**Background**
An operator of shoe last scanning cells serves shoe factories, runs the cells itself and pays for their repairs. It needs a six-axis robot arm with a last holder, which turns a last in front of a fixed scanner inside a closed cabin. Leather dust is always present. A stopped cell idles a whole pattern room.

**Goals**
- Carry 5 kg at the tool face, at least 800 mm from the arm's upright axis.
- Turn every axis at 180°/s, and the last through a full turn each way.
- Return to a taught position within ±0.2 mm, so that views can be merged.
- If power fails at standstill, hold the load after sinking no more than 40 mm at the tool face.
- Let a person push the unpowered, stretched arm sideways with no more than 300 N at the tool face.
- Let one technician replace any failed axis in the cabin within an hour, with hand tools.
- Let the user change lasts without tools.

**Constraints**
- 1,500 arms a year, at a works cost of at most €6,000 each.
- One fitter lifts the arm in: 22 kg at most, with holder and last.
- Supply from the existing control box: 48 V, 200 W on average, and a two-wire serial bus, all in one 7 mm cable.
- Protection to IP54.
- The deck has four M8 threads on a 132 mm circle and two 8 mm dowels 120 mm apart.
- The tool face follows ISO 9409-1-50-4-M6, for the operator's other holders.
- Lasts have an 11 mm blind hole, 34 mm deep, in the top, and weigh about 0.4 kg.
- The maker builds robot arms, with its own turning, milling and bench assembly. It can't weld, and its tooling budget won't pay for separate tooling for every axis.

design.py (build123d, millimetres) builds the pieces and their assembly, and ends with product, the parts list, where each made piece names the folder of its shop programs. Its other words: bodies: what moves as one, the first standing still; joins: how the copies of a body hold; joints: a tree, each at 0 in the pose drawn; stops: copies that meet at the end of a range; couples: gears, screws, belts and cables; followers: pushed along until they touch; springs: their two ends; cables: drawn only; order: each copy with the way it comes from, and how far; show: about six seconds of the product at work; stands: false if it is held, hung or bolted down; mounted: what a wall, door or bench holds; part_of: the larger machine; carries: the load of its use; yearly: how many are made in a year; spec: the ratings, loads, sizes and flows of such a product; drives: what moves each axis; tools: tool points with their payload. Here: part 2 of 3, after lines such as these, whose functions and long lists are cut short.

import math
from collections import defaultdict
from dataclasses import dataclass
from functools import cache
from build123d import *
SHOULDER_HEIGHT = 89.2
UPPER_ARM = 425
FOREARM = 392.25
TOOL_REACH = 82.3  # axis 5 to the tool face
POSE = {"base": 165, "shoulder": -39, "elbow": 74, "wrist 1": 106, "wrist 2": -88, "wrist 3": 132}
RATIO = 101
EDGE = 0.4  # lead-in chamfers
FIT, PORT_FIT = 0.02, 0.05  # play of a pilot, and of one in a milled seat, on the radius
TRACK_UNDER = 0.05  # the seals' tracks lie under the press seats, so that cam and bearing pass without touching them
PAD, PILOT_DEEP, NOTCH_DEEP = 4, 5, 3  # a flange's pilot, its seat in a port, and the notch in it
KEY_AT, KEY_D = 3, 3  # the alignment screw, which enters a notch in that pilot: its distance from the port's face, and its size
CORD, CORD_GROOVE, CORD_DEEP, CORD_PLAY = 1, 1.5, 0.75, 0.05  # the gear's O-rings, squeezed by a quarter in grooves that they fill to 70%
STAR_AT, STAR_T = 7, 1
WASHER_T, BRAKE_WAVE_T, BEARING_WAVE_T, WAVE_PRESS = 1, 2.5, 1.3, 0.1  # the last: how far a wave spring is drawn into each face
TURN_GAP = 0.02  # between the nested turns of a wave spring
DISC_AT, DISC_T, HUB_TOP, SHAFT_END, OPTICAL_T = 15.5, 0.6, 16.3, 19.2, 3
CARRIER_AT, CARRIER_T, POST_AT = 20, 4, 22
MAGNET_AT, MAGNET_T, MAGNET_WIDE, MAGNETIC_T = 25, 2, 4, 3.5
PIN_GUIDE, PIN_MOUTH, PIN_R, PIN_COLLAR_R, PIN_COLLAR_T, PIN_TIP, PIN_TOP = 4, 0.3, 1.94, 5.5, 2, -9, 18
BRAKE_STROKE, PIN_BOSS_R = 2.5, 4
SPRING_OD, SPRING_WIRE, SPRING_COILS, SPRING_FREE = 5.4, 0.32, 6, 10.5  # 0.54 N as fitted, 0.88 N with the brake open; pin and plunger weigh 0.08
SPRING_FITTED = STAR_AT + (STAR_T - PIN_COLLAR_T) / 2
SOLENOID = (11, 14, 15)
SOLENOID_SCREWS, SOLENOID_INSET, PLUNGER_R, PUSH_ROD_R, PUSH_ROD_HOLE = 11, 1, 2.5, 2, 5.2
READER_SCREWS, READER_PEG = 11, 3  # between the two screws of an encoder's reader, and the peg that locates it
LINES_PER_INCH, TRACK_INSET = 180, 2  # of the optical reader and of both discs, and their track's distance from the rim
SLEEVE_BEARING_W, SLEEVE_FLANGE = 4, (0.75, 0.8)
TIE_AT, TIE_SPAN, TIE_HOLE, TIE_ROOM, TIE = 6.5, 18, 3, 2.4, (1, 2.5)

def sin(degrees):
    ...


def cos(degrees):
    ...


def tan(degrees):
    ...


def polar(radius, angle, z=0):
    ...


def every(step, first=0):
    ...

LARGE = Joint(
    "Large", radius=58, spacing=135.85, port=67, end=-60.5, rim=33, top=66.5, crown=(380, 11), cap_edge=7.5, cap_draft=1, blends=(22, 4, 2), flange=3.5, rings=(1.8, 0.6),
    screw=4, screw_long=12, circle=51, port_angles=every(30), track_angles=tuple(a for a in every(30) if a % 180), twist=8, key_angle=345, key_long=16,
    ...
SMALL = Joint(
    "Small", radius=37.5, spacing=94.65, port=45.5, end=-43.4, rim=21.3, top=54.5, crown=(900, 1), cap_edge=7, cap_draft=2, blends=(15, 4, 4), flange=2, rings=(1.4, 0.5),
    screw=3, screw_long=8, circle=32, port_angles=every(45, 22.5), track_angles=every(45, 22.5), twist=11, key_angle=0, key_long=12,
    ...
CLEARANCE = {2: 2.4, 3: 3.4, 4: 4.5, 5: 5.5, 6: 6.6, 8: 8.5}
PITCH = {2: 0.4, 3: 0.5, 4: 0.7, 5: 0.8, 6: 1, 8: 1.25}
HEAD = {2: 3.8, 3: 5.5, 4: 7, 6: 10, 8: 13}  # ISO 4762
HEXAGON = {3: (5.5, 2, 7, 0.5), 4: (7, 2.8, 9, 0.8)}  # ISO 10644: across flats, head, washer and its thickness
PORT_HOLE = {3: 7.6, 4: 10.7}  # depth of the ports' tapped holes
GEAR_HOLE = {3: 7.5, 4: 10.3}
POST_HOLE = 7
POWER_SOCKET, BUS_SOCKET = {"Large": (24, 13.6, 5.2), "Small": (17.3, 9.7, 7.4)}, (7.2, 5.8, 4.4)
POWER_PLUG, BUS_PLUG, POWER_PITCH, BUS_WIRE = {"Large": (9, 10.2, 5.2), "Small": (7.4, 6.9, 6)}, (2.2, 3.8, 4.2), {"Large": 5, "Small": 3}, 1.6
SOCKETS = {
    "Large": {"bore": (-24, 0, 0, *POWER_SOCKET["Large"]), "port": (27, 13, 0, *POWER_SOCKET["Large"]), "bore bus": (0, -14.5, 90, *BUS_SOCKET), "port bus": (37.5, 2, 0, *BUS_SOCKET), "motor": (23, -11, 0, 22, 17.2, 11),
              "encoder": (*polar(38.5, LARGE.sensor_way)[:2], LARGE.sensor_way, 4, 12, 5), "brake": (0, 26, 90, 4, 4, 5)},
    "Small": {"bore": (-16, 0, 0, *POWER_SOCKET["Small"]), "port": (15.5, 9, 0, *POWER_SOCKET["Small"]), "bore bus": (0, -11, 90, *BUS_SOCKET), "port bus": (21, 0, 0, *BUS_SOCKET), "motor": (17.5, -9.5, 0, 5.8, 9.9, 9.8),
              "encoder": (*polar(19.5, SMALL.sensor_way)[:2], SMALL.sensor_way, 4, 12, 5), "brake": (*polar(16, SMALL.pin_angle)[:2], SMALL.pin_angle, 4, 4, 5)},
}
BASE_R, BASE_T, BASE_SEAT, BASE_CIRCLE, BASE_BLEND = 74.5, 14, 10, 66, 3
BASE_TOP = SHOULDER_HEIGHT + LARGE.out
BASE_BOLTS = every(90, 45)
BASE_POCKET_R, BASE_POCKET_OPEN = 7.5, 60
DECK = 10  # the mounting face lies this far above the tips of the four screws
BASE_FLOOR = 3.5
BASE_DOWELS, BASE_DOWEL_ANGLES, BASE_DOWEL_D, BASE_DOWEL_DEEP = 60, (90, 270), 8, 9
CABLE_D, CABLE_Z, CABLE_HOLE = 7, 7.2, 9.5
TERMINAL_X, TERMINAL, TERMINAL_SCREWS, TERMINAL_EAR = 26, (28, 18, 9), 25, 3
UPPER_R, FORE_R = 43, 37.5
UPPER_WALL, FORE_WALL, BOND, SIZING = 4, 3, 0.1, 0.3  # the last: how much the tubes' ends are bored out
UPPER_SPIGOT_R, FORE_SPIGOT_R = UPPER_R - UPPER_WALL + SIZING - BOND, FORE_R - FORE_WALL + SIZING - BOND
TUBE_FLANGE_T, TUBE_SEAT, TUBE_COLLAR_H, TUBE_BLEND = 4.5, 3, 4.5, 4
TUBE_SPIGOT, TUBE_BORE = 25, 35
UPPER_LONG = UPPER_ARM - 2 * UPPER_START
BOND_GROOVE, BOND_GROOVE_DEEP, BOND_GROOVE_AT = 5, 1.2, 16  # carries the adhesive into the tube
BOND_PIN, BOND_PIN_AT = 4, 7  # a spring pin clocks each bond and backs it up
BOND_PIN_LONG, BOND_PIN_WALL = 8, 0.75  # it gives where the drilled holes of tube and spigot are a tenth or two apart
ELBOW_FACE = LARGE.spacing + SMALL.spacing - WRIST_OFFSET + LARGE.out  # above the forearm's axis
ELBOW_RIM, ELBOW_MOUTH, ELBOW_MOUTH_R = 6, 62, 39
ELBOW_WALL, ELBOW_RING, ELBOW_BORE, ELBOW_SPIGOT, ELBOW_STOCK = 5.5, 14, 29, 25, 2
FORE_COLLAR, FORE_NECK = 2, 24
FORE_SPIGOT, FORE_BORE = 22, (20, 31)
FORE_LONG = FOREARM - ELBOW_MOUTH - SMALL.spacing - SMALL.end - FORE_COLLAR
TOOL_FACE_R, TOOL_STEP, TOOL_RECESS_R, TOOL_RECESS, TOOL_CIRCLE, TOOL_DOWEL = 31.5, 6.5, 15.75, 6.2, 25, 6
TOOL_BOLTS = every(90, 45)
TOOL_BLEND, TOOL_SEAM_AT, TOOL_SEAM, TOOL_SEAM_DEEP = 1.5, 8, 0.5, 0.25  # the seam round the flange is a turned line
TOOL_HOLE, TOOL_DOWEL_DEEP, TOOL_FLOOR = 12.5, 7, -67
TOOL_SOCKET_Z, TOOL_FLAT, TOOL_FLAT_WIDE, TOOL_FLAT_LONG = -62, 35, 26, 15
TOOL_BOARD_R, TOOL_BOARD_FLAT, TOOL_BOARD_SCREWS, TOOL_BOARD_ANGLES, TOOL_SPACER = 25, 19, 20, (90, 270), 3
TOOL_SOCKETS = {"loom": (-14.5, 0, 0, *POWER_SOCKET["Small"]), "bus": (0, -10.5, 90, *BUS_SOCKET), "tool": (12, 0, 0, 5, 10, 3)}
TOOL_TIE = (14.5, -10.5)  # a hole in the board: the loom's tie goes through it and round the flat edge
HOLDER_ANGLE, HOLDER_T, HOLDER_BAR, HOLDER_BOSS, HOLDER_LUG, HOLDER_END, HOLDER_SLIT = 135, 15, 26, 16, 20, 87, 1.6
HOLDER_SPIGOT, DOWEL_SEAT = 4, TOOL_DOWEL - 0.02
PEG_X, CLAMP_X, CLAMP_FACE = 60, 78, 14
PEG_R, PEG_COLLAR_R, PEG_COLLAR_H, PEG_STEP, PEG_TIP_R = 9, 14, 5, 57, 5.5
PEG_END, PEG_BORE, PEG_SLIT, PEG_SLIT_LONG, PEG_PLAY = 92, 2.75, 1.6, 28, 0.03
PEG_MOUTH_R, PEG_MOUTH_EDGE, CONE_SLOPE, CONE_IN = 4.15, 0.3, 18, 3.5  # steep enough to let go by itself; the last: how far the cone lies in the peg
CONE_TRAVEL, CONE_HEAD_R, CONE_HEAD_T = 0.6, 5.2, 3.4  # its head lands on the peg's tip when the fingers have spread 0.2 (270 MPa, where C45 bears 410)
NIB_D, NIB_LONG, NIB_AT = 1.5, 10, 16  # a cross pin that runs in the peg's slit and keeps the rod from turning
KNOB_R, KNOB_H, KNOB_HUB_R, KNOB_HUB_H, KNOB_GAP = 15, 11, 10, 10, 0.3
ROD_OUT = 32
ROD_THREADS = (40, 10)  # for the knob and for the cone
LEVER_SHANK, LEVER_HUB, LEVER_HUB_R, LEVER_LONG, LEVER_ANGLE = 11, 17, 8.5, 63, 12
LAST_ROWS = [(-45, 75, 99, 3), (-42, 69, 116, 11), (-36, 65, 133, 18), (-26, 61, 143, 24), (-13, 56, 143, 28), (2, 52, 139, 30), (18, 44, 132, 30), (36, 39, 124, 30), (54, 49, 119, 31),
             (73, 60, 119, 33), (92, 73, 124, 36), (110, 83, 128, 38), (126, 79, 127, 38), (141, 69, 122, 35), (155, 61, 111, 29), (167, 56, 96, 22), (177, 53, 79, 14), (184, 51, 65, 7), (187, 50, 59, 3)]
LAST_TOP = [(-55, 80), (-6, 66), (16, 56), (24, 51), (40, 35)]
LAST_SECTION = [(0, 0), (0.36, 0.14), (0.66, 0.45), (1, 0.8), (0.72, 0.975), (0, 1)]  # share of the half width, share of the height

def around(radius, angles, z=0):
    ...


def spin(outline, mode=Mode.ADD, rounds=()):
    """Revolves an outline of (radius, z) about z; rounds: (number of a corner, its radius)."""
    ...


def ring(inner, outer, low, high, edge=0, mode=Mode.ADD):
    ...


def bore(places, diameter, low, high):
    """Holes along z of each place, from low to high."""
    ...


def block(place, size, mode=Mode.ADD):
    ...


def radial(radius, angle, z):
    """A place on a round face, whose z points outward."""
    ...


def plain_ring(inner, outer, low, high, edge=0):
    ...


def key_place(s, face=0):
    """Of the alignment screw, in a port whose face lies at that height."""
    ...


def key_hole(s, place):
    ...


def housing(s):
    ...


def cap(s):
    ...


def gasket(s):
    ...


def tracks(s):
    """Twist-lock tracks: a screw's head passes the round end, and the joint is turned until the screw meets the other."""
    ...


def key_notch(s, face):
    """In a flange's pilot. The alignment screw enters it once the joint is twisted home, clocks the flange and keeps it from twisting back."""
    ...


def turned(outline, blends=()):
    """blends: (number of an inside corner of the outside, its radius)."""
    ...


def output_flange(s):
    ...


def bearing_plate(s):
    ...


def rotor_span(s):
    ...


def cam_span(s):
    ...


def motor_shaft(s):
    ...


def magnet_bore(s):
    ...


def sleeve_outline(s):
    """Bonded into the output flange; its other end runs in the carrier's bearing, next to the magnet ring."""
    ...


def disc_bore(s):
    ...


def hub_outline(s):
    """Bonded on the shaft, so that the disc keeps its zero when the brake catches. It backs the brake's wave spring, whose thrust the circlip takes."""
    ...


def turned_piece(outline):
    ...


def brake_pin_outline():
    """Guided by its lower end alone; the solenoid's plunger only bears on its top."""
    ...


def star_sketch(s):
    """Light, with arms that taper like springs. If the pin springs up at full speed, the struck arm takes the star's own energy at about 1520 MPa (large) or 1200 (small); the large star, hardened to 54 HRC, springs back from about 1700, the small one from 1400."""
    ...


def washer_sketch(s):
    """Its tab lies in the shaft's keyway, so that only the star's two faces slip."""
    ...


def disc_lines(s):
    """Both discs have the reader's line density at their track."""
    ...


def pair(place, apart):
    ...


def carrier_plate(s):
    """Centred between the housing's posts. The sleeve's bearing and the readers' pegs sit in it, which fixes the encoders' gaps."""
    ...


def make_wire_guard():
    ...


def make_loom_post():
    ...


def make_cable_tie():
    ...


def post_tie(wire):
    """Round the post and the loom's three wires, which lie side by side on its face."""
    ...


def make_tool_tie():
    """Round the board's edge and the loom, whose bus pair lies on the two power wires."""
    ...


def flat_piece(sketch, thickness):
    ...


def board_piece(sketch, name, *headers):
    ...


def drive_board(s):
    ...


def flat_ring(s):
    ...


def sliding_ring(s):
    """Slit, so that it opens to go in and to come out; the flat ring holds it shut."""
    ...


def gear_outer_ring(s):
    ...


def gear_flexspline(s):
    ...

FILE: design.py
def gear_circular_spline(s):
    low, middle, high = s.gear_face + s.spline_h, s.gear_face + s.spline_h + s.ring_h / 2, s.gear_face + s.spline_h + s.ring_h - 0.5
    with BuildPart() as piece:
        spin([(s.gear_pilot, s.gear_face, 0.3), (s.spline_r, s.gear_face, EDGE), (s.spline_r, low + 0.3), (s.race_r, low + 0.3), (s.race_r, middle - 1.8), (s.race_r - 1.8, middle), (s.race_r, middle + 1.8), (s.race_r, high),
              (s.flex_r + 1.5, high), (s.flex_r + 1.5, cam_span(s)[1]), (s.flex_r + 0.4, cam_span(s)[1]), (s.flex_r + 0.4, cam_span(s)[0]), (s.gear_pilot, cam_span(s)[0])])
        bore(around(s.spline_circle, s.output_angles, s.gear_face), s.screw, 0, 2 * s.screw)
    return piece.part


def gear_wave_generator(s):
    (low, high), outer = cam_span(s), s.flex_r * 39 / 40 - 0.1
    with BuildPart() as piece:
        ring(s.seat_r, outer, low, high, 0.3)
        for z in (low, high - 1):  # its thin ball bearing
            ring(0.8 * outer, 0.94 * outer, z, z + 1, mode=Mode.SUBTRACT)
    return piece.part


def stator(s):
    with BuildPart() as piece:
        ring(s.gap_r, s.stator_r, s.stack_top - s.stack, s.stack_top)
        for place in around(s.gap_r, every(20, 10), s.stack_top - s.stack):  # slot mouths
            block(place, (2.4, 1.2, s.stack), Mode.SUBTRACT)
    return piece.part


def windings(s):
    with BuildPart() as piece:
        for low in (s.stack_top, s.stack_top - s.stack - s.winding):
            ring(s.gap_r + 1.3, s.stator_r - 2.2, low, low + s.winding, 1)
    return piece.part


def rotor(s):
    (low, high), outer = rotor_span(s), s.gap_r - 0.6
    with BuildPart() as piece:
        ring(s.rotor_bore, outer, low, high)
        for place in around(outer, every(18), low):  # between the magnets
            block(place, (4, 0.5, high - low), Mode.SUBTRACT)
    return piece.part


def bearing_ring(bore_r, outer_r, long, outer, flange=None):
    """The outer ring with its groove, or the inner one with the balls."""
    wide, track = outer_r - bore_r, (outer_r + bore_r) / 2
    with BuildPart() as piece:
        if outer:
            ring(track + 0.17 * wide, outer_r, 0, long, 0.3)
            if flange:
                ring(outer_r - 0.5, outer_r + flange[0], long - flange[1], long)
            with Locations((0, 0, long / 2)):
                Torus(track, 0.27 * wide + 0.03, mode=Mode.SUBTRACT)
        else:
            ring(bore_r, track - 0.17 * wide, 0, long)
            with Locations(*around(track, every(30, 15), long / 2)):
                Sphere(0.27 * wide, rotation=(0, 0, 90))
    return piece.part


def shaft_seal(s, inner):
    outer = inner + s.seal_wall
    with BuildPart() as piece:
        spin([(inner + 0.6, 0), (outer, 0), (outer, s.seal_w), (outer - 1, s.seal_w), (outer - 1, 1), (inner + 1.4, 1), (inner + 0.9, s.seal_w - 0.6), (inner - TRACK_UNDER - 0.1, s.seal_w - 1.2)])
    return piece.part


def o_ring(diameter):
    with BuildPart() as piece:
        Torus((diameter + CORD) / 2, CORD / 2)
    return piece.part


def wave_washer(inner, outer, fitted, strip, turns, waves):
    """Drawn a tenth into the faces on both sides, which it presses apart. Its nested turns are drawn as closed rings"""
    pitch = strip + TURN_GAP
    height = fitted + 2 * WAVE_PRESS - strip - (turns - 1) * pitch
    rims = [Edge.make_spline([Vector(polar(r, a, height * sin(waves * a / 2) ** 2 - WAVE_PRESS)) for a in every(45 / waves)], periodic=True, parameters=list(range(8 * waves + 1))) for r in (inner, outer)]
    with BuildPart() as piece:
        with Locations(*[(0, 0, k * pitch) for k in range(turns)]):
            add(Solid.extrude(Face.make_surface_from_curves(*rims), (0, 0, strip)))
    return piece.part


def circlip(s):
    with BuildPart() as piece:
        ring(s.clip[0], s.seat_r + 2.2, 0, s.clip[1])
        block(Pos(s.seat_r, 0, 0), (10, 2, s.clip[1]), Mode.SUBTRACT)
    return piece.part


def reader(size, side):
    """side: 1 if it stands on the carrier, -1 if it hangs under it."""
    with BuildPart() as piece:
        block(Pos(0, 0, min(0, side * size[2])), size)
        ring(0, READER_PEG / 2 - 0.01, *sorted((0, -2 * side)))
        bore(pair(Location(), READER_SCREWS), 2, 0, side * size[2])
    return piece.part


def standoff(long):
    """Hexagon standoff M3, stud downward."""
    with BuildPart() as piece:
        with BuildSketch():
            RegularPolygon(2.5, 6, major_radius=False, rotation=30)
        extrude(amount=long)
        ring(0, 1.5, -6, 0)
        bore([Pos(0, 0, long)], 3, -min(long - 1, 8), 0)
    return piece.part


def plugged_socket(depth, width, height):
    """A keyed socket with its plug in it."""
    with BuildPart() as piece:
        block(Location(), (depth, width, 0.7 * height))
        block(Location(), (depth - 1, width - 1, height))
    return piece.part


def angled_socket(size, plug):
    """A keyed, angled header, and the plug that stands out of its mouth toward +x."""
    with BuildPart() as piece:
        block(Pos(-plug[0] / 2, 0, 0), (size[0] - plug[0], *size[1:]))
        block(Pos((size[0] - plug[0]) / 2, 0, (size[2] - plug[2]) / 2), plug)
    return piece.part


def shank(d, long):
    spin([(0, 0), (d / 2, 0), (d / 2, -long, 0.12 * d), (0, -long)])


def socket_screw(d, long):
    """ISO 4762."""
    with BuildPart() as piece:
        shank(d, long)
        spin([(0, 0), (HEAD[d] / 2, 0), (HEAD[d] / 2, d, 0.1 * d), (0, d)])
        with BuildSketch(Plane.XY.offset(d)):
            RegularPolygon({2: 1.5, 3: 2.5, 4: 3, 6: 5, 8: 6}[d] / 2, 6, major_radius=False)
        extrude(amount=-0.55 * d, mode=Mode.SUBTRACT)
    return piece.part


def joining_screw(s):
    flats, high, washer, thick = HEXAGON[s.screw]
    with BuildPart() as piece:
        shank(s.screw, s.screw_long)
        ring(0, washer / 2, 0, thick)
        with BuildSketch(Plane.XY.offset(thick)):
            RegularPolygon(flats / 2, 6, major_radius=False, rotation=30)
        extrude(amount=high)
    return piece.part


# ================================================================ the made pieces of the joints
def make_large_housing():
    return housing(LARGE)


def make_small_housing():
    return housing(SMALL)


def make_large_cap():
    return cap(LARGE)


def make_small_cap():
    return cap(SMALL)


def make_large_gasket():
    return gasket(LARGE)


def make_small_gasket():
    return gasket(SMALL)


def make_large_output_flange():
    return output_flange(LARGE)


def make_small_output_flange():
    return output_flange(SMALL)


def make_large_bearing_plate():
    return bearing_plate(LARGE)


def make_small_bearing_plate():
    return bearing_plate(SMALL)


def make_large_motor_shaft():
    return motor_shaft(LARGE)


def make_small_motor_shaft():
    return motor_shaft(SMALL)


def make_large_cable_sleeve():
    return turned_piece(sleeve_outline(LARGE))


def make_small_cable_sleeve():
    return turned_piece(sleeve_outline(SMALL))


def make_large_encoder_hub():
    return turned_piece(hub_outline(LARGE))


def make_small_encoder_hub():
    return turned_piece(hub_outline(SMALL))


def make_large_brake_star():
    return flat_piece(star_sketch(LARGE), STAR_T)


def make_small_brake_star():
    return flat_piece(star_sketch(SMALL), STAR_T)


def make_large_friction_washer():
    return flat_piece(washer_sketch(LARGE), WASHER_T)


def make_small_friction_washer():
    return flat_piece(washer_sketch(SMALL), WASHER_T)


def make_large_carrier_plate():
    return carrier_plate(LARGE)


def make_small_carrier_plate():
    return carrier_plate(SMALL)


def make_large_drive_board():
    return drive_board(LARGE)


def make_small_drive_board():
    return drive_board(SMALL)


def make_large_flat_ring():
    return flat_ring(LARGE)


def make_small_flat_ring():
    return flat_ring(SMALL)


def make_large_sliding_ring():
    return sliding_ring(LARGE)


def make_small_sliding_ring():
    return sliding_ring(SMALL)


def make_brake_pin():
    return turned_piece(brake_pin_outline())


def make_brake_spring():
    return plain_ring(SPRING_OD / 2 - SPRING_WIRE, SPRING_OD / 2, 0, SPRING_FITTED)


# ================================================================ base plate
def base_outline():
    return [(BASE_R, 0, EDGE), (BASE_R, BASE_T, 0.8), (LARGE.radius, BASE_T), (LARGE.radius, BASE_TOP, 0.3)], [(0, 0), (0, BASE_FLOOR), (LARGE.pilot, BASE_FLOOR), (LARGE.pilot, BASE_TOP, EDGE)]


BASE_BLENDS = ((2, BASE_BLEND),)


def terminal_screws():
    return pair(Pos(TERMINAL_X, 0, BASE_FLOOR), TERMINAL_SCREWS)


def make_base_plate():
    reach = 35
    with BuildSketch() as pocket:
        with BuildLine():
            nose = CenterArc((BASE_CIRCLE, 0), BASE_POCKET_R, 90 + BASE_POCKET_OPEN, 180 - 2 * BASE_POCKET_OPEN)
            Polyline(nose @ 0, nose @ 0 + Vector(polar(reach, BASE_POCKET_OPEN)), nose @ 1 + Vector(polar(reach, -BASE_POCKET_OPEN)), nose @ 1)
        make_face()
    with BuildPart() as piece:
        turned(base_outline(), BASE_BLENDS)
        for angle in BASE_BOLTS:
            extrude(Rot(0, 0, angle) * Pos(0, 0, BASE_SEAT) * pocket.sketch, amount=BASE_T, dir=(0, 0, 1), mode=Mode.SUBTRACT)
        bore(around(BASE_CIRCLE, BASE_BOLTS), CLEARANCE[8], 0, BASE_T)
        bore(around(BASE_DOWELS, BASE_DOWEL_ANGLES), BASE_DOWEL_D, 0, BASE_DOWEL_DEEP)
        bore(around(LARGE.circle, LARGE.track_angles, BASE_TOP), LARGE.screw, -PORT_HOLE[LARGE.screw], 0)
        key_hole(LARGE, key_place(LARGE, BASE_TOP))
        bore(terminal_screws(), 3, -BASE_FLOOR, 0)
        bore([Pos(0, 0, CABLE_Z) * Rot(0, 90, 0)], CABLE_HOLE, LARGE.pilot - 0.6, BASE_R + 1)
    return piece.part


def make_grommet():
    with BuildPart() as piece:
        spin([(CABLE_D / 2, -12), (CABLE_HOLE / 2 + 0.2, -12, 0.5), (CABLE_HOLE / 2 + 0.2, 0), (6, 0), (6, 1.5, 0.5), (CABLE_D / 2, 1.5)])
    return piece.part


def make_terminal_block():
    with BuildPart() as piece:
        block(Location(), TERMINAL)
        block(Location(), (8, TERMINAL_SCREWS + 7, TERMINAL_EAR))
        bore(pair(Location(), TERMINAL_SCREWS), CLEARANCE[3], 0, TERMINAL_EAR)
    return piece.part


# ================================================================ upper arm and forearm
def tube_outline(radius, wall, long):
    """Bored to size at both ends, for an even bond line."""
    raw, sized, deep = radius - wall, radius - wall + SIZING, TUBE_SPIGOT + 1
    return [(radius, 0), (radius, long)], [(sized, 0, EDGE), (sized, deep), (raw, deep + 1), (raw, long - deep - 1), (sized, long - deep), (sized, long, EDGE)]


def tube_pins(radius, long):
    return [radial(radius, 0, z) for z in (BOND_PIN_AT, long - BOND_PIN_AT)]


def tube(radius, wall, long):
    with BuildPart() as piece:
        turned(tube_outline(radius, wall, long))
        bore(tube_pins(radius, long), BOND_PIN, -wall - 1, 1)
    return piece.part


def make_upper_tube():
    return tube(UPPER_R, UPPER_WALL, UPPER_LONG)


def make_forearm_tube():
    return tube(FORE_R, FORE_WALL, FORE_LONG)


def bond_groove(radius, shoulder):
    """Radius of its floor, low end and high end."""
    return radius - BOND_GROOVE_DEEP, shoulder + BOND_GROOVE_AT - BOND_GROOVE / 2, shoulder + BOND_GROOVE_AT + BOND_GROOVE / 2


def bond_seat(radius, shoulder, pin):
    floor, low, high = bond_groove(radius, shoulder)
    ring(floor, radius + 1, low, high, mode=Mode.SUBTRACT)
    bore([pin], BOND_PIN, -7, 1)


TUBE_SHOULDER, FORE_SHOULDER = TUBE_FLANGE_T + TUBE_COLLAR_H, SMALL.end + FORE_COLLAR
TUBE_FLANGE_PIN = radial(UPPER_SPIGOT_R, 180, TUBE_SHOULDER + BOND_PIN_AT)
FORE_FLANGE_PIN = radial(FORE_SPIGOT_R, 180, FORE_SHOULDER + BOND_PIN_AT)
ELBOW_PIN = radial(FORE_SPIGOT_R, 0, BOND_PIN_AT)


def tube_flange_outline():
    collar, spigot = TUBE_SHOULDER, UPPER_SPIGOT_R
    outside = [(LARGE.pilot - PORT_FIT, -PAD, EDGE), (LARGE.pilot - PORT_FIT, 0), (LARGE.radius, 0, 0.3), (LARGE.radius, TUBE_FLANGE_T, 0.6), (UPPER_R, TUBE_FLANGE_T),
               (UPPER_R, collar), (spigot, collar), (spigot, collar + TUBE_SPIGOT, 0.8)]
    return outside, [(TUBE_BORE, -PAD, 0.8), (TUBE_BORE, collar + TUBE_SPIGOT, 0.8)]


TUBE_FLANGE_BLENDS = ((4, TUBE_BLEND),)


def make_tube_flange():
    with BuildPart() as piece:
        turned(tube_flange_outline(), TUBE_FLANGE_BLENDS)
        bond_seat(UPPER_SPIGOT_R, TUBE_SHOULDER, TUBE_FLANGE_PIN)
        key_notch(LARGE, 0)
        bore(around(LARGE.circle, LARGE.port_angles), CLEARANCE[LARGE.screw], 0, TUBE_FLANGE_T)
        bore(around(LARGE.circle, LARGE.port_angles), HEAD[LARGE.screw] + 0.5, TUBE_SEAT, TUBE_FLANGE_T)
    return piece.part


def forearm_flange_outline():
    """Without the groove in which the screws' heads lie."""
    s, collar, spigot = SMALL, FORE_SHOULDER, FORE_SPIGOT_R
    outside = [(s.pilot - PORT_FIT, s.out - PAD, EDGE), (s.pilot - PORT_FIT, s.out), (s.radius, s.out, 0.3), (s.radius, collar, 0.3), (spigot, collar), (spigot, collar + FORE_SPIGOT, 0.8)]
    return outside, [(FORE_BORE[0], s.out - PAD, 0.8), (FORE_BORE[0], collar + 1), (FORE_BORE[1], collar + 1), (FORE_BORE[1], collar + FORE_SPIGOT, 0.8)]


def make_forearm_flange():
    with BuildPart() as piece:
        turned(forearm_flange_outline())
        ring(FORE_NECK, SMALL.radius + 1, SMALL.out + SMALL.flange, SMALL.end, mode=Mode.SUBTRACT)
        bond_seat(FORE_SPIGOT_R, FORE_SHOULDER, FORE_FLANGE_PIN)
        tracks(SMALL)
        key_notch(SMALL, SMALL.out)
    return piece.part


def elbow_bend(inset):
    """The elbow piece's bend, lofted through ellipses that fan from the joint's face round to the tube's mouth."""
    top, sections = ELBOW_FACE - ELBOW_RIM, []
    for angle in range(0, 91, 10):
        inner = Vector(ELBOW_MOUTH - (ELBOW_MOUTH - LARGE.radius) * cos(angle), 0, top - (top - ELBOW_MOUTH_R) * sin(angle))
        outer = Vector(ELBOW_MOUTH - (ELBOW_MOUTH + LARGE.radius) * cos(angle), 0, top - (top + ELBOW_MOUTH_R) * sin(angle))
        across, half = inner - outer, ELBOW_MOUTH_R + (LARGE.radius - ELBOW_MOUTH_R) * cos(angle) ** 2
        plane = Plane(origin=(inner + outer) / 2, x_dir=across, z_dir=across.cross(Vector(0, 1, 0)))
        a, b = across.length / 2 - inset, half - inset
        frame = [plane.from_local_coords(p) for p in ((a, 0), (a, b), (0, b), (-a, b), (-a, 0), (-a, -b), (0, -b), (a, -b), (a, 0))]
        sections.append(Wire([Edge.make_bezier(*frame[k:k + 3], weights=[1, math.sqrt(0.5), 1]) for k in (0, 2, 4, 6)]))
    return Solid.make_loft(sections)


ELBOW_MOUTH_PLANE = Plane(origin=(ELBOW_MOUTH, 0, 0), x_dir=(0, 0, 1), z_dir=(1, 0, 0))


def elbow_room(stock, prints):
    with BuildPart() as room:
        add(elbow_bend(ELBOW_WALL))
        ring(LARGE.pilot - stock - 0.5, LARGE.radius + 9, ELBOW_FACE - ELBOW_RING, ELBOW_FACE, mode=Mode.SUBTRACT)
        add(ELBOW_MOUTH_PLANE.location * plain_ring(ELBOW_BORE, ELBOW_MOUTH_R, -7, 1), mode=Mode.SUBTRACT)
        ring(0, LARGE.pilot - stock, ELBOW_FACE - ELBOW_RING - 1, ELBOW_FACE + prints)
        add(ELBOW_MOUTH_PLANE.location * plain_ring(0, ELBOW_BORE + 0.3, -9, ELBOW_SPIGOT + prints))
    return room.part


def make_elbow_piece():
    with BuildPart() as piece:
        add(elbow_bend(0))
        ring(0, LARGE.radius, ELBOW_FACE - ELBOW_RIM, ELBOW_FACE)
        with BuildPart(mode=Mode.PRIVATE) as spigot:
            spin([(0, 0), (FORE_SPIGOT_R, 0), (FORE_SPIGOT_R, ELBOW_SPIGOT, 0.8), (0, ELBOW_SPIGOT)])
            bond_seat(FORE_SPIGOT_R, 0, ELBOW_PIN)
        add(ELBOW_MOUTH_PLANE.location * spigot.part)
        add(elbow_room(ELBOW_STOCK, 5), mode=Mode.SUBTRACT)
        spin([(0, ELBOW_FACE + 1), (LARGE.pilot + 2, ELBOW_FACE + 1), (LARGE.pilot + 2, ELBOW_FACE), (LARGE.pilot, ELBOW_FACE, EDGE), (LARGE.pilot, ELBOW_FACE - PILOT_DEEP), (0, ELBOW_FACE - PILOT_DEEP)], Mode.SUBTRACT)
        bore(around(LARGE.circle, LARGE.track_angles, ELBOW_FACE), LARGE.screw, -PORT_HOLE[LARGE.screw], 0)
        key_hole(LARGE, key_place(LARGE, ELBOW_FACE))
    return piece.part


# ================================================================ tool flange
def tool_flange_outline():
    face = -TOOL_REACH
    outside = [(TOOL_FACE_R, face, 0.6), (TOOL_FACE_R, face + TOOL_STEP), (SMALL.radius, face + TOOL_STEP, 1.2), (SMALL.radius, SMALL.out, 0.3)]
    return outside, [(TOOL_RECESS_R, face, EDGE), (TOOL_RECESS_R, face + TOOL_RECESS), (0, face + TOOL_RECESS), (0, TOOL_FLOOR), (SMALL.pilot, TOOL_FLOOR), (SMALL.pilot, SMALL.out, EDGE)]


TOOL_BLENDS = ((1, TOOL_BLEND),)
TOOL_SEAM_SPAN = (SMALL.out - TOOL_SEAM_AT - TOOL_SEAM, SMALL.out - TOOL_SEAM_AT)
TOOL_SOCKET_PLACE = Pos(TOOL_FLAT, 0, TOOL_SOCKET_Z) * Rot(0, 90, 0)


def make_tool_flange():
    with BuildPart() as piece:
        turned(tool_flange_outline(), TOOL_BLENDS)
        ring(SMALL.radius - TOOL_SEAM_DEEP, SMALL.radius + 1, *TOOL_SEAM_SPAN, mode=Mode.SUBTRACT)
        bore(around(TOOL_CIRCLE, TOOL_BOLTS, -TOOL_REACH), 6, 0, TOOL_HOLE)
        bore(around(TOOL_CIRCLE, [0], -TOOL_REACH), TOOL_DOWEL, 0, TOOL_DOWEL_DEEP)
        bore(around(SMALL.circle, SMALL.track_angles, SMALL.out), SMALL.screw, -PORT_HOLE[SMALL.screw], 0)
        key_hole(SMALL, key_place(SMALL, SMALL.out))
        bore(around(TOOL_BOARD_SCREWS, TOOL_BOARD_ANGLES, TOOL_FLOOR), 3, -POST_HOLE, 0)
        block(Pos(TOOL_FLAT + 3, 0, TOOL_SOCKET_Z - TOOL_FLAT_LONG / 2), (6, TOOL_FLAT_WIDE + 4, TOOL_FLAT_LONG), Mode.SUBTRACT)
        bore([TOOL_SOCKET_PLACE], 8, SMALL.pilot - TOOL_FLAT - 2, 1)
    return piece.part

@cache
def tool_board_sketch():
    with BuildSketch() as board:
        Circle(TOOL_BOARD_R)
        with Locations((TOOL_BOARD_FLAT + 10, 0)):
            Rectangle(20, 2 * TOOL_BOARD_R, mode=Mode.SUBTRACT)
        with Locations(*around(TOOL_BOARD_SCREWS, TOOL_BOARD_ANGLES)):
            Circle(1.6, mode=Mode.SUBTRACT)
        with Locations(TOOL_TIE):
            Circle(TIE_HOLE / 2, mode=Mode.SUBTRACT)
    return board.sketch


def make_tool_board():
    return board_piece(tool_board_sketch(), "Small", TOOL_SOCKETS["loom"])


def make_tool_socket():
    """M8 socket, eight pins, with its cap screwed on."""
    with BuildPart() as piece:
        spin([(0, -7), (4, -7), (4, 0), (5, 0), (5, 2), (4, 2), (4, 2.8), (4.8, 2.8), (4.8, 9.5), (0, 9.5)], rounds=((8, 3),))
    return piece.part


# ================================================================ holder and last
@cache
def holder_sketch():
    with BuildSketch() as plan:
        Circle(TOOL_FACE_R)
        Rectangle(PEG_X, HOLDER_BAR, align=(Align.MIN, Align.CENTER))
        Rectangle(HOLDER_END, HOLDER_LUG, align=(Align.MIN, Align.CENTER))
        with Locations((PEG_X, 0)):
            Circle(HOLDER_BOSS)
        fillet([v for v in plan.vertices() if 0 < v.X < HOLDER_END - 1 and abs(v.Y) > 1 and v.X < PEG_X], 7)
        fillet([v for v in plan.vertices() if PEG_X < v.X < HOLDER_END - 1 and abs(v.Y) > 1], 4.5)
    return plan.sketch


CLAMP_PLACE = Pos(CLAMP_X, HOLDER_LUG / 2, HOLDER_T / 2) * Rot(-90, 0, 0)
HOLDER_BOLTS = [HOLDER_ANGLE + a for a in TOOL_BOLTS]
HOLDER_SEAT = HOLDER_T - 7


def make_holder_bracket():
    with BuildPart() as piece:
        extrude(holder_sketch(), amount=HOLDER_T)
        spin([(0, 0), (TOOL_RECESS_R - FIT, 0), (TOOL_RECESS_R - FIT, -HOLDER_SPIGOT, EDGE), (0, -HOLDER_SPIGOT)])
        bore(around(TOOL_CIRCLE, HOLDER_BOLTS), CLEARANCE[6], 0, HOLDER_T)
        bore(around(TOOL_CIRCLE, HOLDER_BOLTS), HEAD[6] + 1, HOLDER_SEAT, HOLDER_T)
        bore(around(TOOL_CIRCLE, [HOLDER_ANGLE]), DOWEL_SEAT, 0, HOLDER_SEAT)
        bore([Pos(PEG_X, 0, 0)], 2 * PEG_R, 0, HOLDER_T)
        block(Pos(HOLDER_END, 0, 0), (2 * (HOLDER_END - PEG_X), HOLDER_SLIT, HOLDER_T), Mode.SUBTRACT)
        bore([CLAMP_PLACE], CLEARANCE[6], -HOLDER_LUG / 2, 1)
        bore([CLAMP_PLACE], 6, -HOLDER_LUG - 1, 0)
        bore([CLAMP_PLACE], CLAMP_FACE, 0, HOLDER_BOSS)
    return piece.part


def cone_radius(z):
    """Of the cone that spreads the peg's tip."""
    return PEG_MOUTH_R - (PEG_END - z) * tan(CONE_SLOPE)


def peg_outline():
    collar = HOLDER_T + PEG_COLLAR_H
    outside = [(PEG_R - 0.01, -KNOB_GAP, 0.6), (PEG_R - 0.01, HOLDER_T), (PEG_COLLAR_R, HOLDER_T, EDGE), (PEG_COLLAR_R, collar, EDGE), (PEG_R, collar), (PEG_R, PEG_STEP, 0.6), (PEG_TIP_R - PEG_PLAY, PEG_STEP), (PEG_TIP_R - PEG_PLAY, PEG_END, EDGE)]
    return outside, [(PEG_BORE, -KNOB_GAP), (PEG_BORE, PEG_END - (PEG_MOUTH_R - PEG_BORE) / tan(CONE_SLOPE)), (PEG_MOUTH_R, PEG_END, PEG_MOUTH_EDGE)]


def make_peg():
    with BuildPart() as piece:
        turned(peg_outline())
        for place in around(0, (0, 90), PEG_END - PEG_SLIT_LONG):
            block(place, (PEG_SLIT, 4 * PEG_TIP_R, PEG_SLIT_LONG), Mode.SUBTRACT)
    return piece.part


CONE_LOW, CONE_HIGH = PEG_END - CONE_IN, PEG_END + CONE_TRAVEL + CONE_HEAD_T


def cone_outline():
    """Its head is the stop that keeps the fingers from yielding when the knob is tightened with no last on."""
    stop = PEG_END + CONE_TRAVEL
    return [(cone_radius(CONE_LOW), CONE_LOW), (cone_radius(stop), stop), (CONE_HEAD_R, stop), (CONE_HEAD_R, CONE_HIGH)], [(2.5, CONE_LOW), (2.5, CONE_HIGH)]


def make_cone():
    return turned_piece(cone_outline())


def knob_outline():
    return [(KNOB_R, -KNOB_HUB_H - KNOB_H, 0.8), (KNOB_R, -KNOB_HUB_H, 0.8), (KNOB_HUB_R, -KNOB_HUB_H), (KNOB_HUB_R, 0, EDGE)], [(2.5, -KNOB_HUB_H - KNOB_H), (2.5, 0)]


def make_knob():
    return turned_piece(knob_outline())


ROD_LONG = round(ROD_OUT + CONE_HIGH)


NIB_PLACE = Pos(0, 0, -NIB_AT) * Rot(0, 90, 0)


def make_rod():
    with BuildPart() as piece:
        ring(0, 2.5, -ROD_LONG, 0, EDGE)
        bore([NIB_PLACE], NIB_D, -3, 3)
    return piece.part


def make_lever():
    """Adjustable clamping lever, M6 stud."""
    top = LEVER_SHANK + LEVER_HUB
    with BuildPart() as piece:
        shank(6, HOLDER_LUG)
        spin([(0, 0), (6.5, 0), (6.5, LEVER_SHANK), (LEVER_HUB_R, LEVER_SHANK), (LEVER_HUB_R, top), (5, top), (5, top + 2), (0, top + 2)], rounds=((4, 1.5), (6, 1)))
        for x, z, wide, thick in ((4, top - 6, 14, 10), (LEVER_LONG - 8, top + 6, 10.5, 6), (LEVER_LONG - 2, top + 7.4, 9, 5), (LEVER_LONG, top + 7.9, 5, 3)):
            with BuildSketch(Plane.YZ.offset(x)):
                with Locations((0, z)):
                    RectangleRounded(wide, thick, thick / 3)
        loft(ruled=True)
        with BuildSketch(Plane.XY.offset(top + 2)):
            RegularPolygon(2, 6)
        extrude(amount=-2, mode=Mode.SUBTRACT)
    return piece.part


def make_last():
    sections = []
    for x, top, sole, half in LAST_ROWS:
        side = [(half * w, top + (sole - top) * h) for w, h in LAST_SECTION]
        sections.append(Wire([Edge.make_spline([Vector(x, y, z) for y, z in side + [(-y, z) for y, z in side[-2:0:-1]]], periodic=True, parameters=list(range(2 * len(side) - 1)))]))
    with BuildPart() as piece:
        add(Solid.make_loft(sections))
        with BuildSketch(Plane.XZ):
            Polygon(*LAST_TOP[::-1], (LAST_TOP[0][0], 0), (LAST_TOP[-1][0], 0), align=None)
        extrude(amount=50, both=True, mode=Mode.SUBTRACT)
        bore([Location()], 2 * PEG_TIP_R, 0, PEG_END + 8)
    return piece.part


# ================================================================ the small bought parts
def make_solenoid_case():
    with BuildPart() as piece:
        block(Location(), SOLENOID)
        bore([Location()], 2 * PLUNGER_R + 0.1, 0, SOLENOID[2])
        bore([Location()], 7.2, 7 - BRAKE_STROKE, 13)
        bore(pair(Location(), SOLENOID_SCREWS), 2, 0, 4)
    return piece.part


PLUNGER_END = PIN_TOP - CARRIER_AT - CARRIER_T


def make_solenoid_plunger():
    with BuildPart() as piece:
        ring(0, PUSH_ROD_R, PLUNGER_END, BRAKE_STROKE + 1, 0.2)
        ring(0, PLUNGER_R, BRAKE_STROKE, SOLENOID[2] + BRAKE_STROKE + 1, 0.3)
        ring(0, 3.5, 7, 13)
    return piece.part


def make_cap_screw():
    """ISO 14583 M3 x 6, T10."""
    with BuildPart() as piece:
        shank(3, 6)
        spin([(0, 0), (2.8, 0), (2.8, 2.4), (0, 2.4)], rounds=((2, 1.3),))
        with BuildSketch(Plane.XY.offset(2.4)):
            RegularPolygon(1.4, 6)
        extrude(amount=-1.3, mode=Mode.SUBTRACT)
    return piece.part


def set_screw(long):
    """ISO 4026 M3."""
    with BuildPart() as piece:
        shank(3, long)
        with BuildSketch():
            RegularPolygon(0.75, 6, major_radius=False)
        extrude(amount=-1.5, mode=Mode.SUBTRACT)
    return piece.part


# ================================================================ where the links stand
FLIP = Rot(180, 0, 0)


def beyond_port(frame, s):
    """The output of a joint that is screwed to this housing's port."""
    return frame * s.port_plane.offset(-s.out).location


def on_output(frame, s):
    """A housing whose port is screwed to this output."""
    return frame * Pos(0, 0, -s.spacing) * Rot(0, 0, 180) * Rot(0, -90, 0)


BASE = Pos(0, 0, DECK) * Rot(0, 0, -POSE["base"])
BASE_OUTPUT = BASE * Pos(0, 0, SHOULDER_HEIGHT)
BASE_HOUSING = BASE_OUTPUT * Rot(0, 0, POSE["base"])
SHOULDER_OUTPUT = beyond_port(BASE_HOUSING, LARGE)
SHOULDER_HOUSING = SHOULDER_OUTPUT * Rot(0, 0, POSE["shoulder"])
ELBOW_HOUSING = SHOULDER_HOUSING * Pos(UPPER_ARM, 0, 0) * Rot(0, 0, 180)
ELBOW_OUTPUT = SHOULDER_HOUSING * Pos(UPPER_ARM, 0, 0) * Rot(0, 0, POSE["elbow"])
ELBOW = ELBOW_OUTPUT * Pos(0, 0, LARGE.out - ELBOW_FACE)
WRIST_1_HOUSING = ELBOW * Pos(FOREARM, 0, 0) * Rot(0, 180, 0)
FOREARM_END = beyond_port(WRIST_1_HOUSING, SMALL)
WRIST_1_OUTPUT = WRIST_1_HOUSING * Rot(0, 0, POSE["wrist 1"] - 180)
WRIST_2_HOUSING = on_output(WRIST_1_OUTPUT, SMALL)
WRIST_2_OUTPUT = WRIST_2_HOUSING * Rot(0, 0, POSE["wrist 2"] - 180)
WRIST_3_HOUSING = on_output(WRIST_2_OUTPUT, SMALL)
TOOL = WRIST_3_HOUSING * Rot(0, 0, POSE["wrist 3"])
HOLDER = TOOL * Rot(0, 0, HOLDER_ANGLE) * Pos(0, 0, -TOOL_REACH) * FLIP
PEG = HOLDER * Pos(PEG_X, 0, 0)
LINKS = ["base plate", "turret", "upper arm", "forearm", "wrist 2 link", "wrist 3 link", "tool"]
# Each axis: its size, its housing and that one's link, its output and that one's link
AXES = {
    "base": (LARGE, BASE_HOUSING, LINKS[1], BASE_OUTPUT, LINKS[0]),
    "shoulder": (LARGE, SHOULDER_HOUSING, LINKS[2], SHOULDER_OUTPUT, LINKS[1]),
    "elbow": (LARGE, ELBOW_HOUSING, LINKS[2], ELBOW_OUTPUT, LINKS[3]),
    "wrist 1": (SMALL, WRIST_1_HOUSING, LINKS[3], WRIST_1_OUTPUT, LINKS[4]),
    "wrist 2": (SMALL, WRIST_2_HOUSING, LINKS[4], WRIST_2_OUTPUT, LINKS[5]),
    "wrist 3": (SMALL, WRIST_3_HOUSING, LINKS[5], TOOL, LINKS[6]),
}


def point(frame, *at):
    return [round(v, 3) for v in (frame * Pos(*at)).position]


def way(frame, *along):
    return [round(v, 6) for v in ((frame * Pos(*along)).position - frame.position).normalized()]


# ================================================================ the list of pieces
PIECES, SHAPES = {}, {}


def made(name, maker, material, finish, **more):
    PIECES[name], SHAPES[name] = {"folder": name.lower().replace(" ", "_"), "material": material, "finish": finish, **more}, maker


def bought(name, maker, what, **more):
    PIECES[name], SHAPES[name] = {"bought": what, **more}, maker


def threads(places, d, low, high, male=False, pitch=None):
    return [{"male": male, "d": d, "pitch": pitch or PITCH[d], "from": point(p, 0, 0, low), "to": point(p, 0, 0, high)} for p in places]


def standard_screw(name, d, long, **more):
    bought(name, lambda: socket_screw(d, long), f"ISO4762 M{d}x{long}", **more)


GREY, BLUE, BRIGHT, BLACK = "#6d6c69 paint", "#7fb4c8 plastic", "aluminium", "black anodised"
RATINGS = {  # gear: frame size, torques; motor; grams of the gear's four parts, of stack, windings and rotor
    "Large": ("25", 100, 150, "70 x 18, 48 V, 1.25 N m at 10.5 A, 3100 rpm", (430, 130, 660, 150), (220, 85, 112)),
    "Small": ("14", 11, 28, "50 x 8, 48 V, 0.25 N m at 2.1 A, 3100 rpm", (153, 40, 172, 28), (55, 29, 32)),
}
# A header and its plug are drawn as one piece
PLUGS = {
    "Large": {"loom": "XT30PW, 2 poles, 15 A, 30 A peak, angled header and plug", "motor": "pluggable terminal MSTB 2.5 HC, 3 poles, 16 A, header and plug"},
    "Small": {"loom": "Micro-Fit+ 3.0, one row, 2 poles, 12.5 A, angled header and plug", "motor": "JST XH, 3 poles, 3 A, header and plug"},
}


def list_joint(s):
    n, here = s.name, [Location()]
    size, _, _, motor, gear_grams, motor_grams = RATINGS[n]
    for part, material, finish, more in (
            ("housing", "aluminium A380", GREY, {}), ("cap", "ASA", BLUE, {}), ("gasket", "foam", "black rubber", {}), ("output flange", "aluminium 6061-T6", BRIGHT, {}),
            ("bearing plate", "aluminium 6061-T6", BRIGHT, {}), ("motor shaft", "alloy steel 42CrMo4", "steel", {}), ("cable sleeve", "aluminium 6061-T6", BRIGHT, {}),
            ("encoder hub", "aluminium 6061-T6", BRIGHT, {}), ("brake star", "spring steel 56Si7" if s is LARGE else "spring steel", "blackened steel", {}), ("friction washer", "spring steel", "steel", {}),
            ("carrier plate", "aluminium 5052-H32", BRIGHT, {}),
            ("drive board", "FR4", "green", {}), ("flat ring", "rubber NBR", "black rubber", {}), ("sliding ring", "PTFE", "dark grey plastic", {"flexible": True})):
        made(f"{n} {part}", globals()[f"make_{n.lower()}_{part.replace(' ', '_')}"], material, finish, **more)
    # The gear is made to the arm's twelve holes; its teeth, rollers and seals are left out and its cam is drawn round
    gear = f"strain wave reducer, hat type with crossed roller bearing, size {size}, {RATIO} to 1"
    for part, maker, grams in zip(("gear outer ring", "flexspline", "circular spline", "wave generator"), (gear_outer_ring, gear_flexspline, gear_circular_spline, gear_wave_generator), gear_grams):
        bought(f"{n} {part}", lambda maker=maker: maker(s), gear, material="alloy steel", finish="steel", grams=grams)
    PIECES[f"{n} circular spline"]["threads"] = threads(around(s.spline_circle, s.output_angles, s.gear_face), s.screw, 0, 2 * s.screw)
    bought(f"{n} stator", lambda: stator(s), f"frameless torque motor {motor}", material="laminated silicon steel", finish="steel", grams=motor_grams[0])
    bought(f"{n} windings", lambda: windings(s), f"frameless torque motor {motor}", material="copper, potted", finish="copper", grams=motor_grams[1])
    bought(f"{n} rotor", lambda: rotor(s), f"frameless torque motor {motor}", material="steel ring with neodymium magnets", finish="nickel", grams=motor_grams[2])
    bearing = f"deep groove ball bearing {'61803' if s is SMALL else '61806'}, {2 * s.shaft_r:g} x {2 * s.bearing_r} x {s.bearing_w}, shielded and greased for life"  # drawn without cage and shields
    bought(f"{n} bearing inner ring", lambda: bearing_ring(s.shaft_r, s.bearing_r, s.bearing_w, False), bearing, material="bearing steel", finish="steel", grams=14 if s is LARGE else 4)
    bought(f"{n} bearing outer ring", lambda: bearing_ring(s.shaft_r, s.bearing_r, s.bearing_w, True), bearing, material="bearing steel", finish="steel", grams=12 if s is LARGE else 4)
    bearing = f"flanged ball bearing {'F6701' if s is SMALL else 'F6704'}, {2 * s.sleeve_r} x {2 * s.sleeve_bearing_r:g} x {SLEEVE_BEARING_W}, shielded and greased for life"
    for part, outer in (("inner", False), ("outer", True)):
        bought(f"{n} sleeve bearing {part} ring", lambda outer=outer: bearing_ring(s.sleeve_r, s.sleeve_bearing_r, SLEEVE_BEARING_W, outer, SLEEVE_FLANGE), bearing, material="bearing steel", finish="steel", grams=3 if s is LARGE else 1.6)
    for part, inner in (("motor seal", s.shaft_r), ("output seal", s.seat_r)):
        bought(f"{n} {part}", lambda inner=inner: shaft_seal(s, inner), f"shaft seal {2 * inner:g} x {2 * (inner + s.seal_wall):g} x {s.seal_w}, NBR", material="rubber NBR", finish="black rubber", grams=round(inner / 5, 1))
    for part, diameter in zip(("output O-ring", "plate O-ring"), s.o_rings):
        bought(f"{n} {part}", lambda diameter=diameter: o_ring(diameter), f"O-ring {diameter} x {CORD}, NBR 70", material="rubber NBR", finish="black rubber")
    # The bearing spring outweighs the cam's thrust (120 N large, 40 N small).
    # The brake stars are phosphated, baked straight afterwards, since hydrogen from the bath can crack steel this hard, and run greased, at a friction of 0.12 to 0.15, so grease from the bearing changes nothing. The large one slips at 161 to 201 N m of the joint (131 to 239 with 0.3 of tolerance or wear),
    # The small one slips at 24 to 30 N m, between the wrist's load and the blow that its gear bears.
    # The springs are soft: 0.3 of tolerance or wear changes their force by less than a fifth.
    for part, inner, outer, fitted, (strip, turns, waves, more, newtons) in (("bearing spring", s.bearing_r - 2.5, s.bearing_r - 0.2, BEARING_WAVE_T, s.bearing_wave), ("brake wave spring", s.seat_r + 0.1, s.washer_r, BRAKE_WAVE_T, s.brake_wave)):
        bought(f"{n} {part}", lambda sizes=(inner, outer, fitted, strip, turns, waves): wave_washer(*sizes),
               f"nested wave spring washer {2 * inner:g} x {2 * outer:g} x {strip}, {turns} turns, {waves} waves, {fitted + more:g} high when free, {newtons} N at {fitted}", material="spring steel", finish="steel", flexible=True)
    bought(f"{n} circlip", lambda: circlip(s), f"external circlip without lugs, for a DIN 471 groove, {2 * s.seat_r} mm", material="spring steel", finish="blackened steel", flexible=True)
    bought(f"{n} encoder disc", lambda: plain_ring(disc_bore(s), s.disc_r, 0, DISC_T), f"reflective encoder disc {2 * s.disc_r} mm, {disc_lines(s)} lines, {LINES_PER_INCH} to the inch", material="stainless steel", finish="chrome")
    bought(f"{n} magnet ring", lambda: plain_ring(magnet_bore(s), magnet_bore(s) + MAGNET_WIDE, 0, MAGNET_T), f"magnetic encoder ring {2 * (magnet_bore(s) + MAGNET_WIDE):g} mm, absolute track", material="steel", finish="blackened steel")
    bought(f"{n} loom plug", lambda: angled_socket(POWER_SOCKET[n], POWER_PLUG[n]), PLUGS[n]["loom"], material="PA6", finish="yellow plastic" if s is LARGE else "white plastic", grams=3 if s is LARGE else 1.5)
    bought(f"{n} motor plug", lambda: plugged_socket(*SOCKETS[n]["motor"][3:]), PLUGS[n]["motor"], material="PA6", finish="green plastic" if s is LARGE else "white plastic", grams=9 if s is LARGE else 1)
    bought(f"{n} joining screw", lambda: joining_screw(s), f"hexagon screw with captive washer ISO 10644 M{s.screw}x{s.screw_long}", material="steel", finish="zinc steel", threads=threads(here, s.screw, 0, -s.screw_long, True))
    standard_screw(f"{n} gear screw", s.screw, s.gear_screw_long)
    standard_screw(f"{n} output screw", s.screw, s.output_screw_long)
    PIECES[f"{n} housing"]["threads"] = (threads([s.port_plane.location * p for p in around(s.circle, s.port_angles)], s.screw, 0, 1 - PORT_HOLE[s.screw]) + threads(around(s.circle, s.gear_angles, s.shoulder), s.screw, 0, GEAR_HOLE[s.screw] - 1)
                                         + threads(around(s.post_circle, [a for a, _ in s.posts], s.deck + POST_AT), 3, 0, 1 - POST_HOLE)
                                         + threads([s.port_plane.location * key_place(s)], KEY_D, 0, s.pilot - s.radius))


list_joint(LARGE)
list_joint(SMALL)
made("Brake pin", make_brake_pin, "alloy steel 42CrMo4", "blackened steel")
made("Brake spring", make_brake_spring, "spring steel", "steel")
made("Base plate", make_base_plate, "aluminium 6061-T6", BRIGHT)
made("Tube flange", make_tube_flange, "aluminium 6061-T6", BRIGHT)
made("Upper tube", make_upper_tube, "aluminium 6061-T6", BRIGHT)
made("Elbow piece", make_elbow_piece, "aluminium A356", GREY)
made("Forearm tube", make_forearm_tube, "aluminium 6061-T6", BRIGHT)
made("Forearm flange", make_forearm_flange, "aluminium 6061-T6", BRIGHT)
made("Tool flange", make_tool_flange, "aluminium 6061-T6", BRIGHT)
made("Tool board", make_tool_board, "FR4", "green")
made("Holder bracket", make_holder_bracket, "aluminium 6061-T6", BLACK)
made("Peg", make_peg, "steel C45", "blackened steel")
made("Cone", make_cone, "free-cutting steel 11SMnPb30", "blackened steel", threads=threads([Location()], 5, CONE_LOW, CONE_HIGH))
made("Knob", make_knob, "aluminium 6061-T6", BLACK, threads=threads([Location()], 5, 0, -KNOB_HUB_H - KNOB_H))
made("Rod", make_rod, "mild steel S235", "blackened steel", threads=threads([Pos(0, 0, -ROD_LONG)], 5, 0, ROD_THREADS[0], True) + threads([Location()], 5, 0, -ROD_THREADS[1], True))
made("Wire guard", make_wire_guard, "PC-ABS V0", "black plastic")
made("Loom post", make_loom_post, "PA6-GF30 V0", "black plastic")
# With its coil at 100 C the solenoid still pulls in with 1.04 N against 0.62, and holds 1.45 N against 0.96.
SOLENOID_UNIT = f"push solenoid 12 V, frame 15 x 14 x 11, 1.8 N at its stroke of {BRAKE_STROKE} with 8 W for 0.2 s, holds 2.5 N with 1 W"
bought("Solenoid case", make_solenoid_case, SOLENOID_UNIT, material="steel", finish="zinc steel", grams=11, threads=threads(pair(Location(), SOLENOID_SCREWS), 2, 0, 4))
bought("Solenoid plunger", make_solenoid_plunger, SOLENOID_UNIT, material="steel", finish="steel", grams=4)
bought("Optical reader", lambda: reader((8, 16, OPTICAL_T), -1), f"reflective optical encoder reader, {LINES_PER_INCH} lines to the inch, 5 V", material="PBT", finish="black plastic", grams=1, threads=threads(pair(Location(), READER_SCREWS), 2, 0, -OPTICAL_T))
bought("Magnetic reader", lambda: reader((6, 16, MAGNETIC_T), 1), "magnetic encoder reader, absolute 17 bit, 5 V", material="PBT", finish="black plastic", grams=1, threads=threads(pair(Location(), READER_SCREWS), 2, 0, MAGNETIC_T))
bought("Bus plug", lambda: angled_socket(BUS_SOCKET, BUS_PLUG), "JST GH, 2 poles, angled header and latching plug", material="PA6", finish="green plastic", grams=0.2)
for _name, _maker in (("Cable tie", make_cable_tie), ("Large post tie", lambda: post_tie(LARGE.wire)), ("Small post tie", lambda: post_tie(SMALL.wire)), ("Tool tie", make_tool_tie)):
    bought(_name, _maker, "cable tie 2.5 x 100, cut short", material="PA6", finish="white plastic", flexible=True)
bought("Encoder plug", lambda: plugged_socket(*SOCKETS["Small"]["encoder"][3:]), "JST SH, 10 poles, header and plug", material="PA6", finish="white plastic", grams=0.4)
bought("Brake plug", lambda: plugged_socket(*SOCKETS["Small"]["brake"][3:]), "JST SH, 2 poles, 1 A, header and plug", material="PA6", finish="white plastic", grams=0.1)
STANDOFFS = {6: "Short standoff", 12: "Middle standoff", 15: "Long standoff"}
for _long, _name in STANDOFFS.items():
    bought(_name, lambda long=_long: standoff(long), f"hexagon standoff M3 x {_long}, male and female", material="brass", finish="nickel",
           threads=threads([Location()], 3, 0, -6, True) + threads([Location()], 3, _long, max(1, _long - 8)))
bought("Cap screw", make_cap_screw, "six-lobe pan head screw ISO 14583 M3x6, T10", material="stainless steel", finish="stainless steel", threads=threads([Location()], 3, 0, -6, True))
bought("Set screw", lambda: set_screw(4), "ISO4026 M3x4")
bought("Large alignment screw", lambda: set_screw(LARGE.key_long), f"ISO4026 M{KEY_D}x{LARGE.key_long}")
bought("Tool alignment screw", lambda: set_screw(SMALL.key_long), f"ISO4026 M{KEY_D}x{SMALL.key_long}")
standard_screw("Elbow alignment screw", KEY_D, LARGE.key_long, finish="stainless steel")
standard_screw("Small alignment screw", KEY_D, SMALL.key_long, finish="stainless steel")
standard_screw("Carrier screw", 2, 5)
standard_screw("Tube screw", 4, 10, finish="stainless steel")
standard_screw("Terminal screw", 3, 6)
standard_screw("Tool board screw", 3, 10)
standard_screw("Holder screw", 6, 16, finish="blackened steel")
standard_screw("Deck screw", 8, BASE_SEAT + DECK, finish="blackened steel", hosted=True)
bought("Grommet", make_grommet, "cable bush for 7 mm cable", material="rubber NBR", finish="black rubber")
bought("Terminal block", make_terminal_block, "terminal block with strain relief, 5 poles, 20 A", material="PA6", finish="grey plastic", grams=12)
bought("Spacer", lambda: plain_ring(1.6, 3, 0, TOOL_SPACER), "spacer sleeve 3.2 x 6 x 3", material="PA6", finish="white plastic")
bought("Tool loom plug", lambda: angled_socket(POWER_SOCKET["Small"], POWER_PLUG["Small"]), PLUGS["Small"]["loom"], material="PA6", finish="white plastic", grams=1.5)
bought("Tool lead plug", lambda: plugged_socket(*TOOL_SOCKETS["tool"][3:]), "JST SH, 8 poles, angled header and plug", material="PA6", finish="white plastic", grams=0.3)
bought("Tool socket", make_tool_socket, "circular connector M8, 8 pins, 30 V 1.5 A, front mount, with screw cap", material="brass", finish="nickel", grams=6, threads=threads([Location()], 8, 0, -7, True, 0.5))
bought("Dowel", lambda: plain_ring(0, TOOL_DOWEL / 2, 0, 12, EDGE), "ISO2338 6x12")
bought("Tube pin", lambda: plain_ring(BOND_PIN / 2 - BOND_PIN_WALL, BOND_PIN / 2, 0, BOND_PIN_LONG, 0.2), f"coiled spring pin ISO 8750 {BOND_PIN} x {BOND_PIN_LONG}", material="stainless spring steel", finish="stainless steel")  # sealed with the adhesive
bought("Nib", lambda: plain_ring(0, NIB_D / 2, -NIB_LONG / 2, NIB_LONG / 2, 0.2), f"spring pin ISO 8752 {NIB_D} x {NIB_LONG}", material="spring steel", finish="blackened steel")
bought("Lever", make_lever, f"adjustable clamping lever {LEVER_LONG}, M6 x {HOLDER_LUG}", material="zinc", finish="black paint", grams=65, threads=threads([Location()], 6, 0, -HOLDER_LUG, True))
bought("Last", make_last, "shoe last, high heel, size 37", material="beech", finish="#e0bd9a plastic", grams=420, prop=True)

# ================================================================ copies, joins and the order of assembly
# All screws inside the joints and the base, the set screws and the alignment screws are set with thread locker, which also seals the base's two tapped holes.
PLACES, BODIES, JOINS, ORDER = defaultdict(list), {link: [] for link in LINKS}, [], []
JOINTS, COUPLES, FOLLOWERS, STOPS, SPRINGS, DRIVES, LOOM_POSTS = [], [], [], [], [], [], {}
THICK_LOOMS = ("base", "shoulder")  # the joints whose bores carry the thicker wires


def put(piece, body, *places):
    """Places copies of a piece on a body, and gives their names."""
    names = [f"{piece}-{len(PLACES[piece]) + k + 1}" for k in range(len(places))]
    PLACES[piece] += places
    BODIES.setdefault(body, []).extend(names)
    return names


def join(first, second, how):
    JOINS.extend([a, b, how] for a in first for b in second)


def step(copies, side=None, travel=40, **more):
    return {"put": copies, **({"from": side, "travel": travel} if side else {}), **more}


def group(name, steps, side=None, travel=40, **more):
    return [{"group": name, "steps": steps}, step([f"@{name}"], side, travel, **more)]
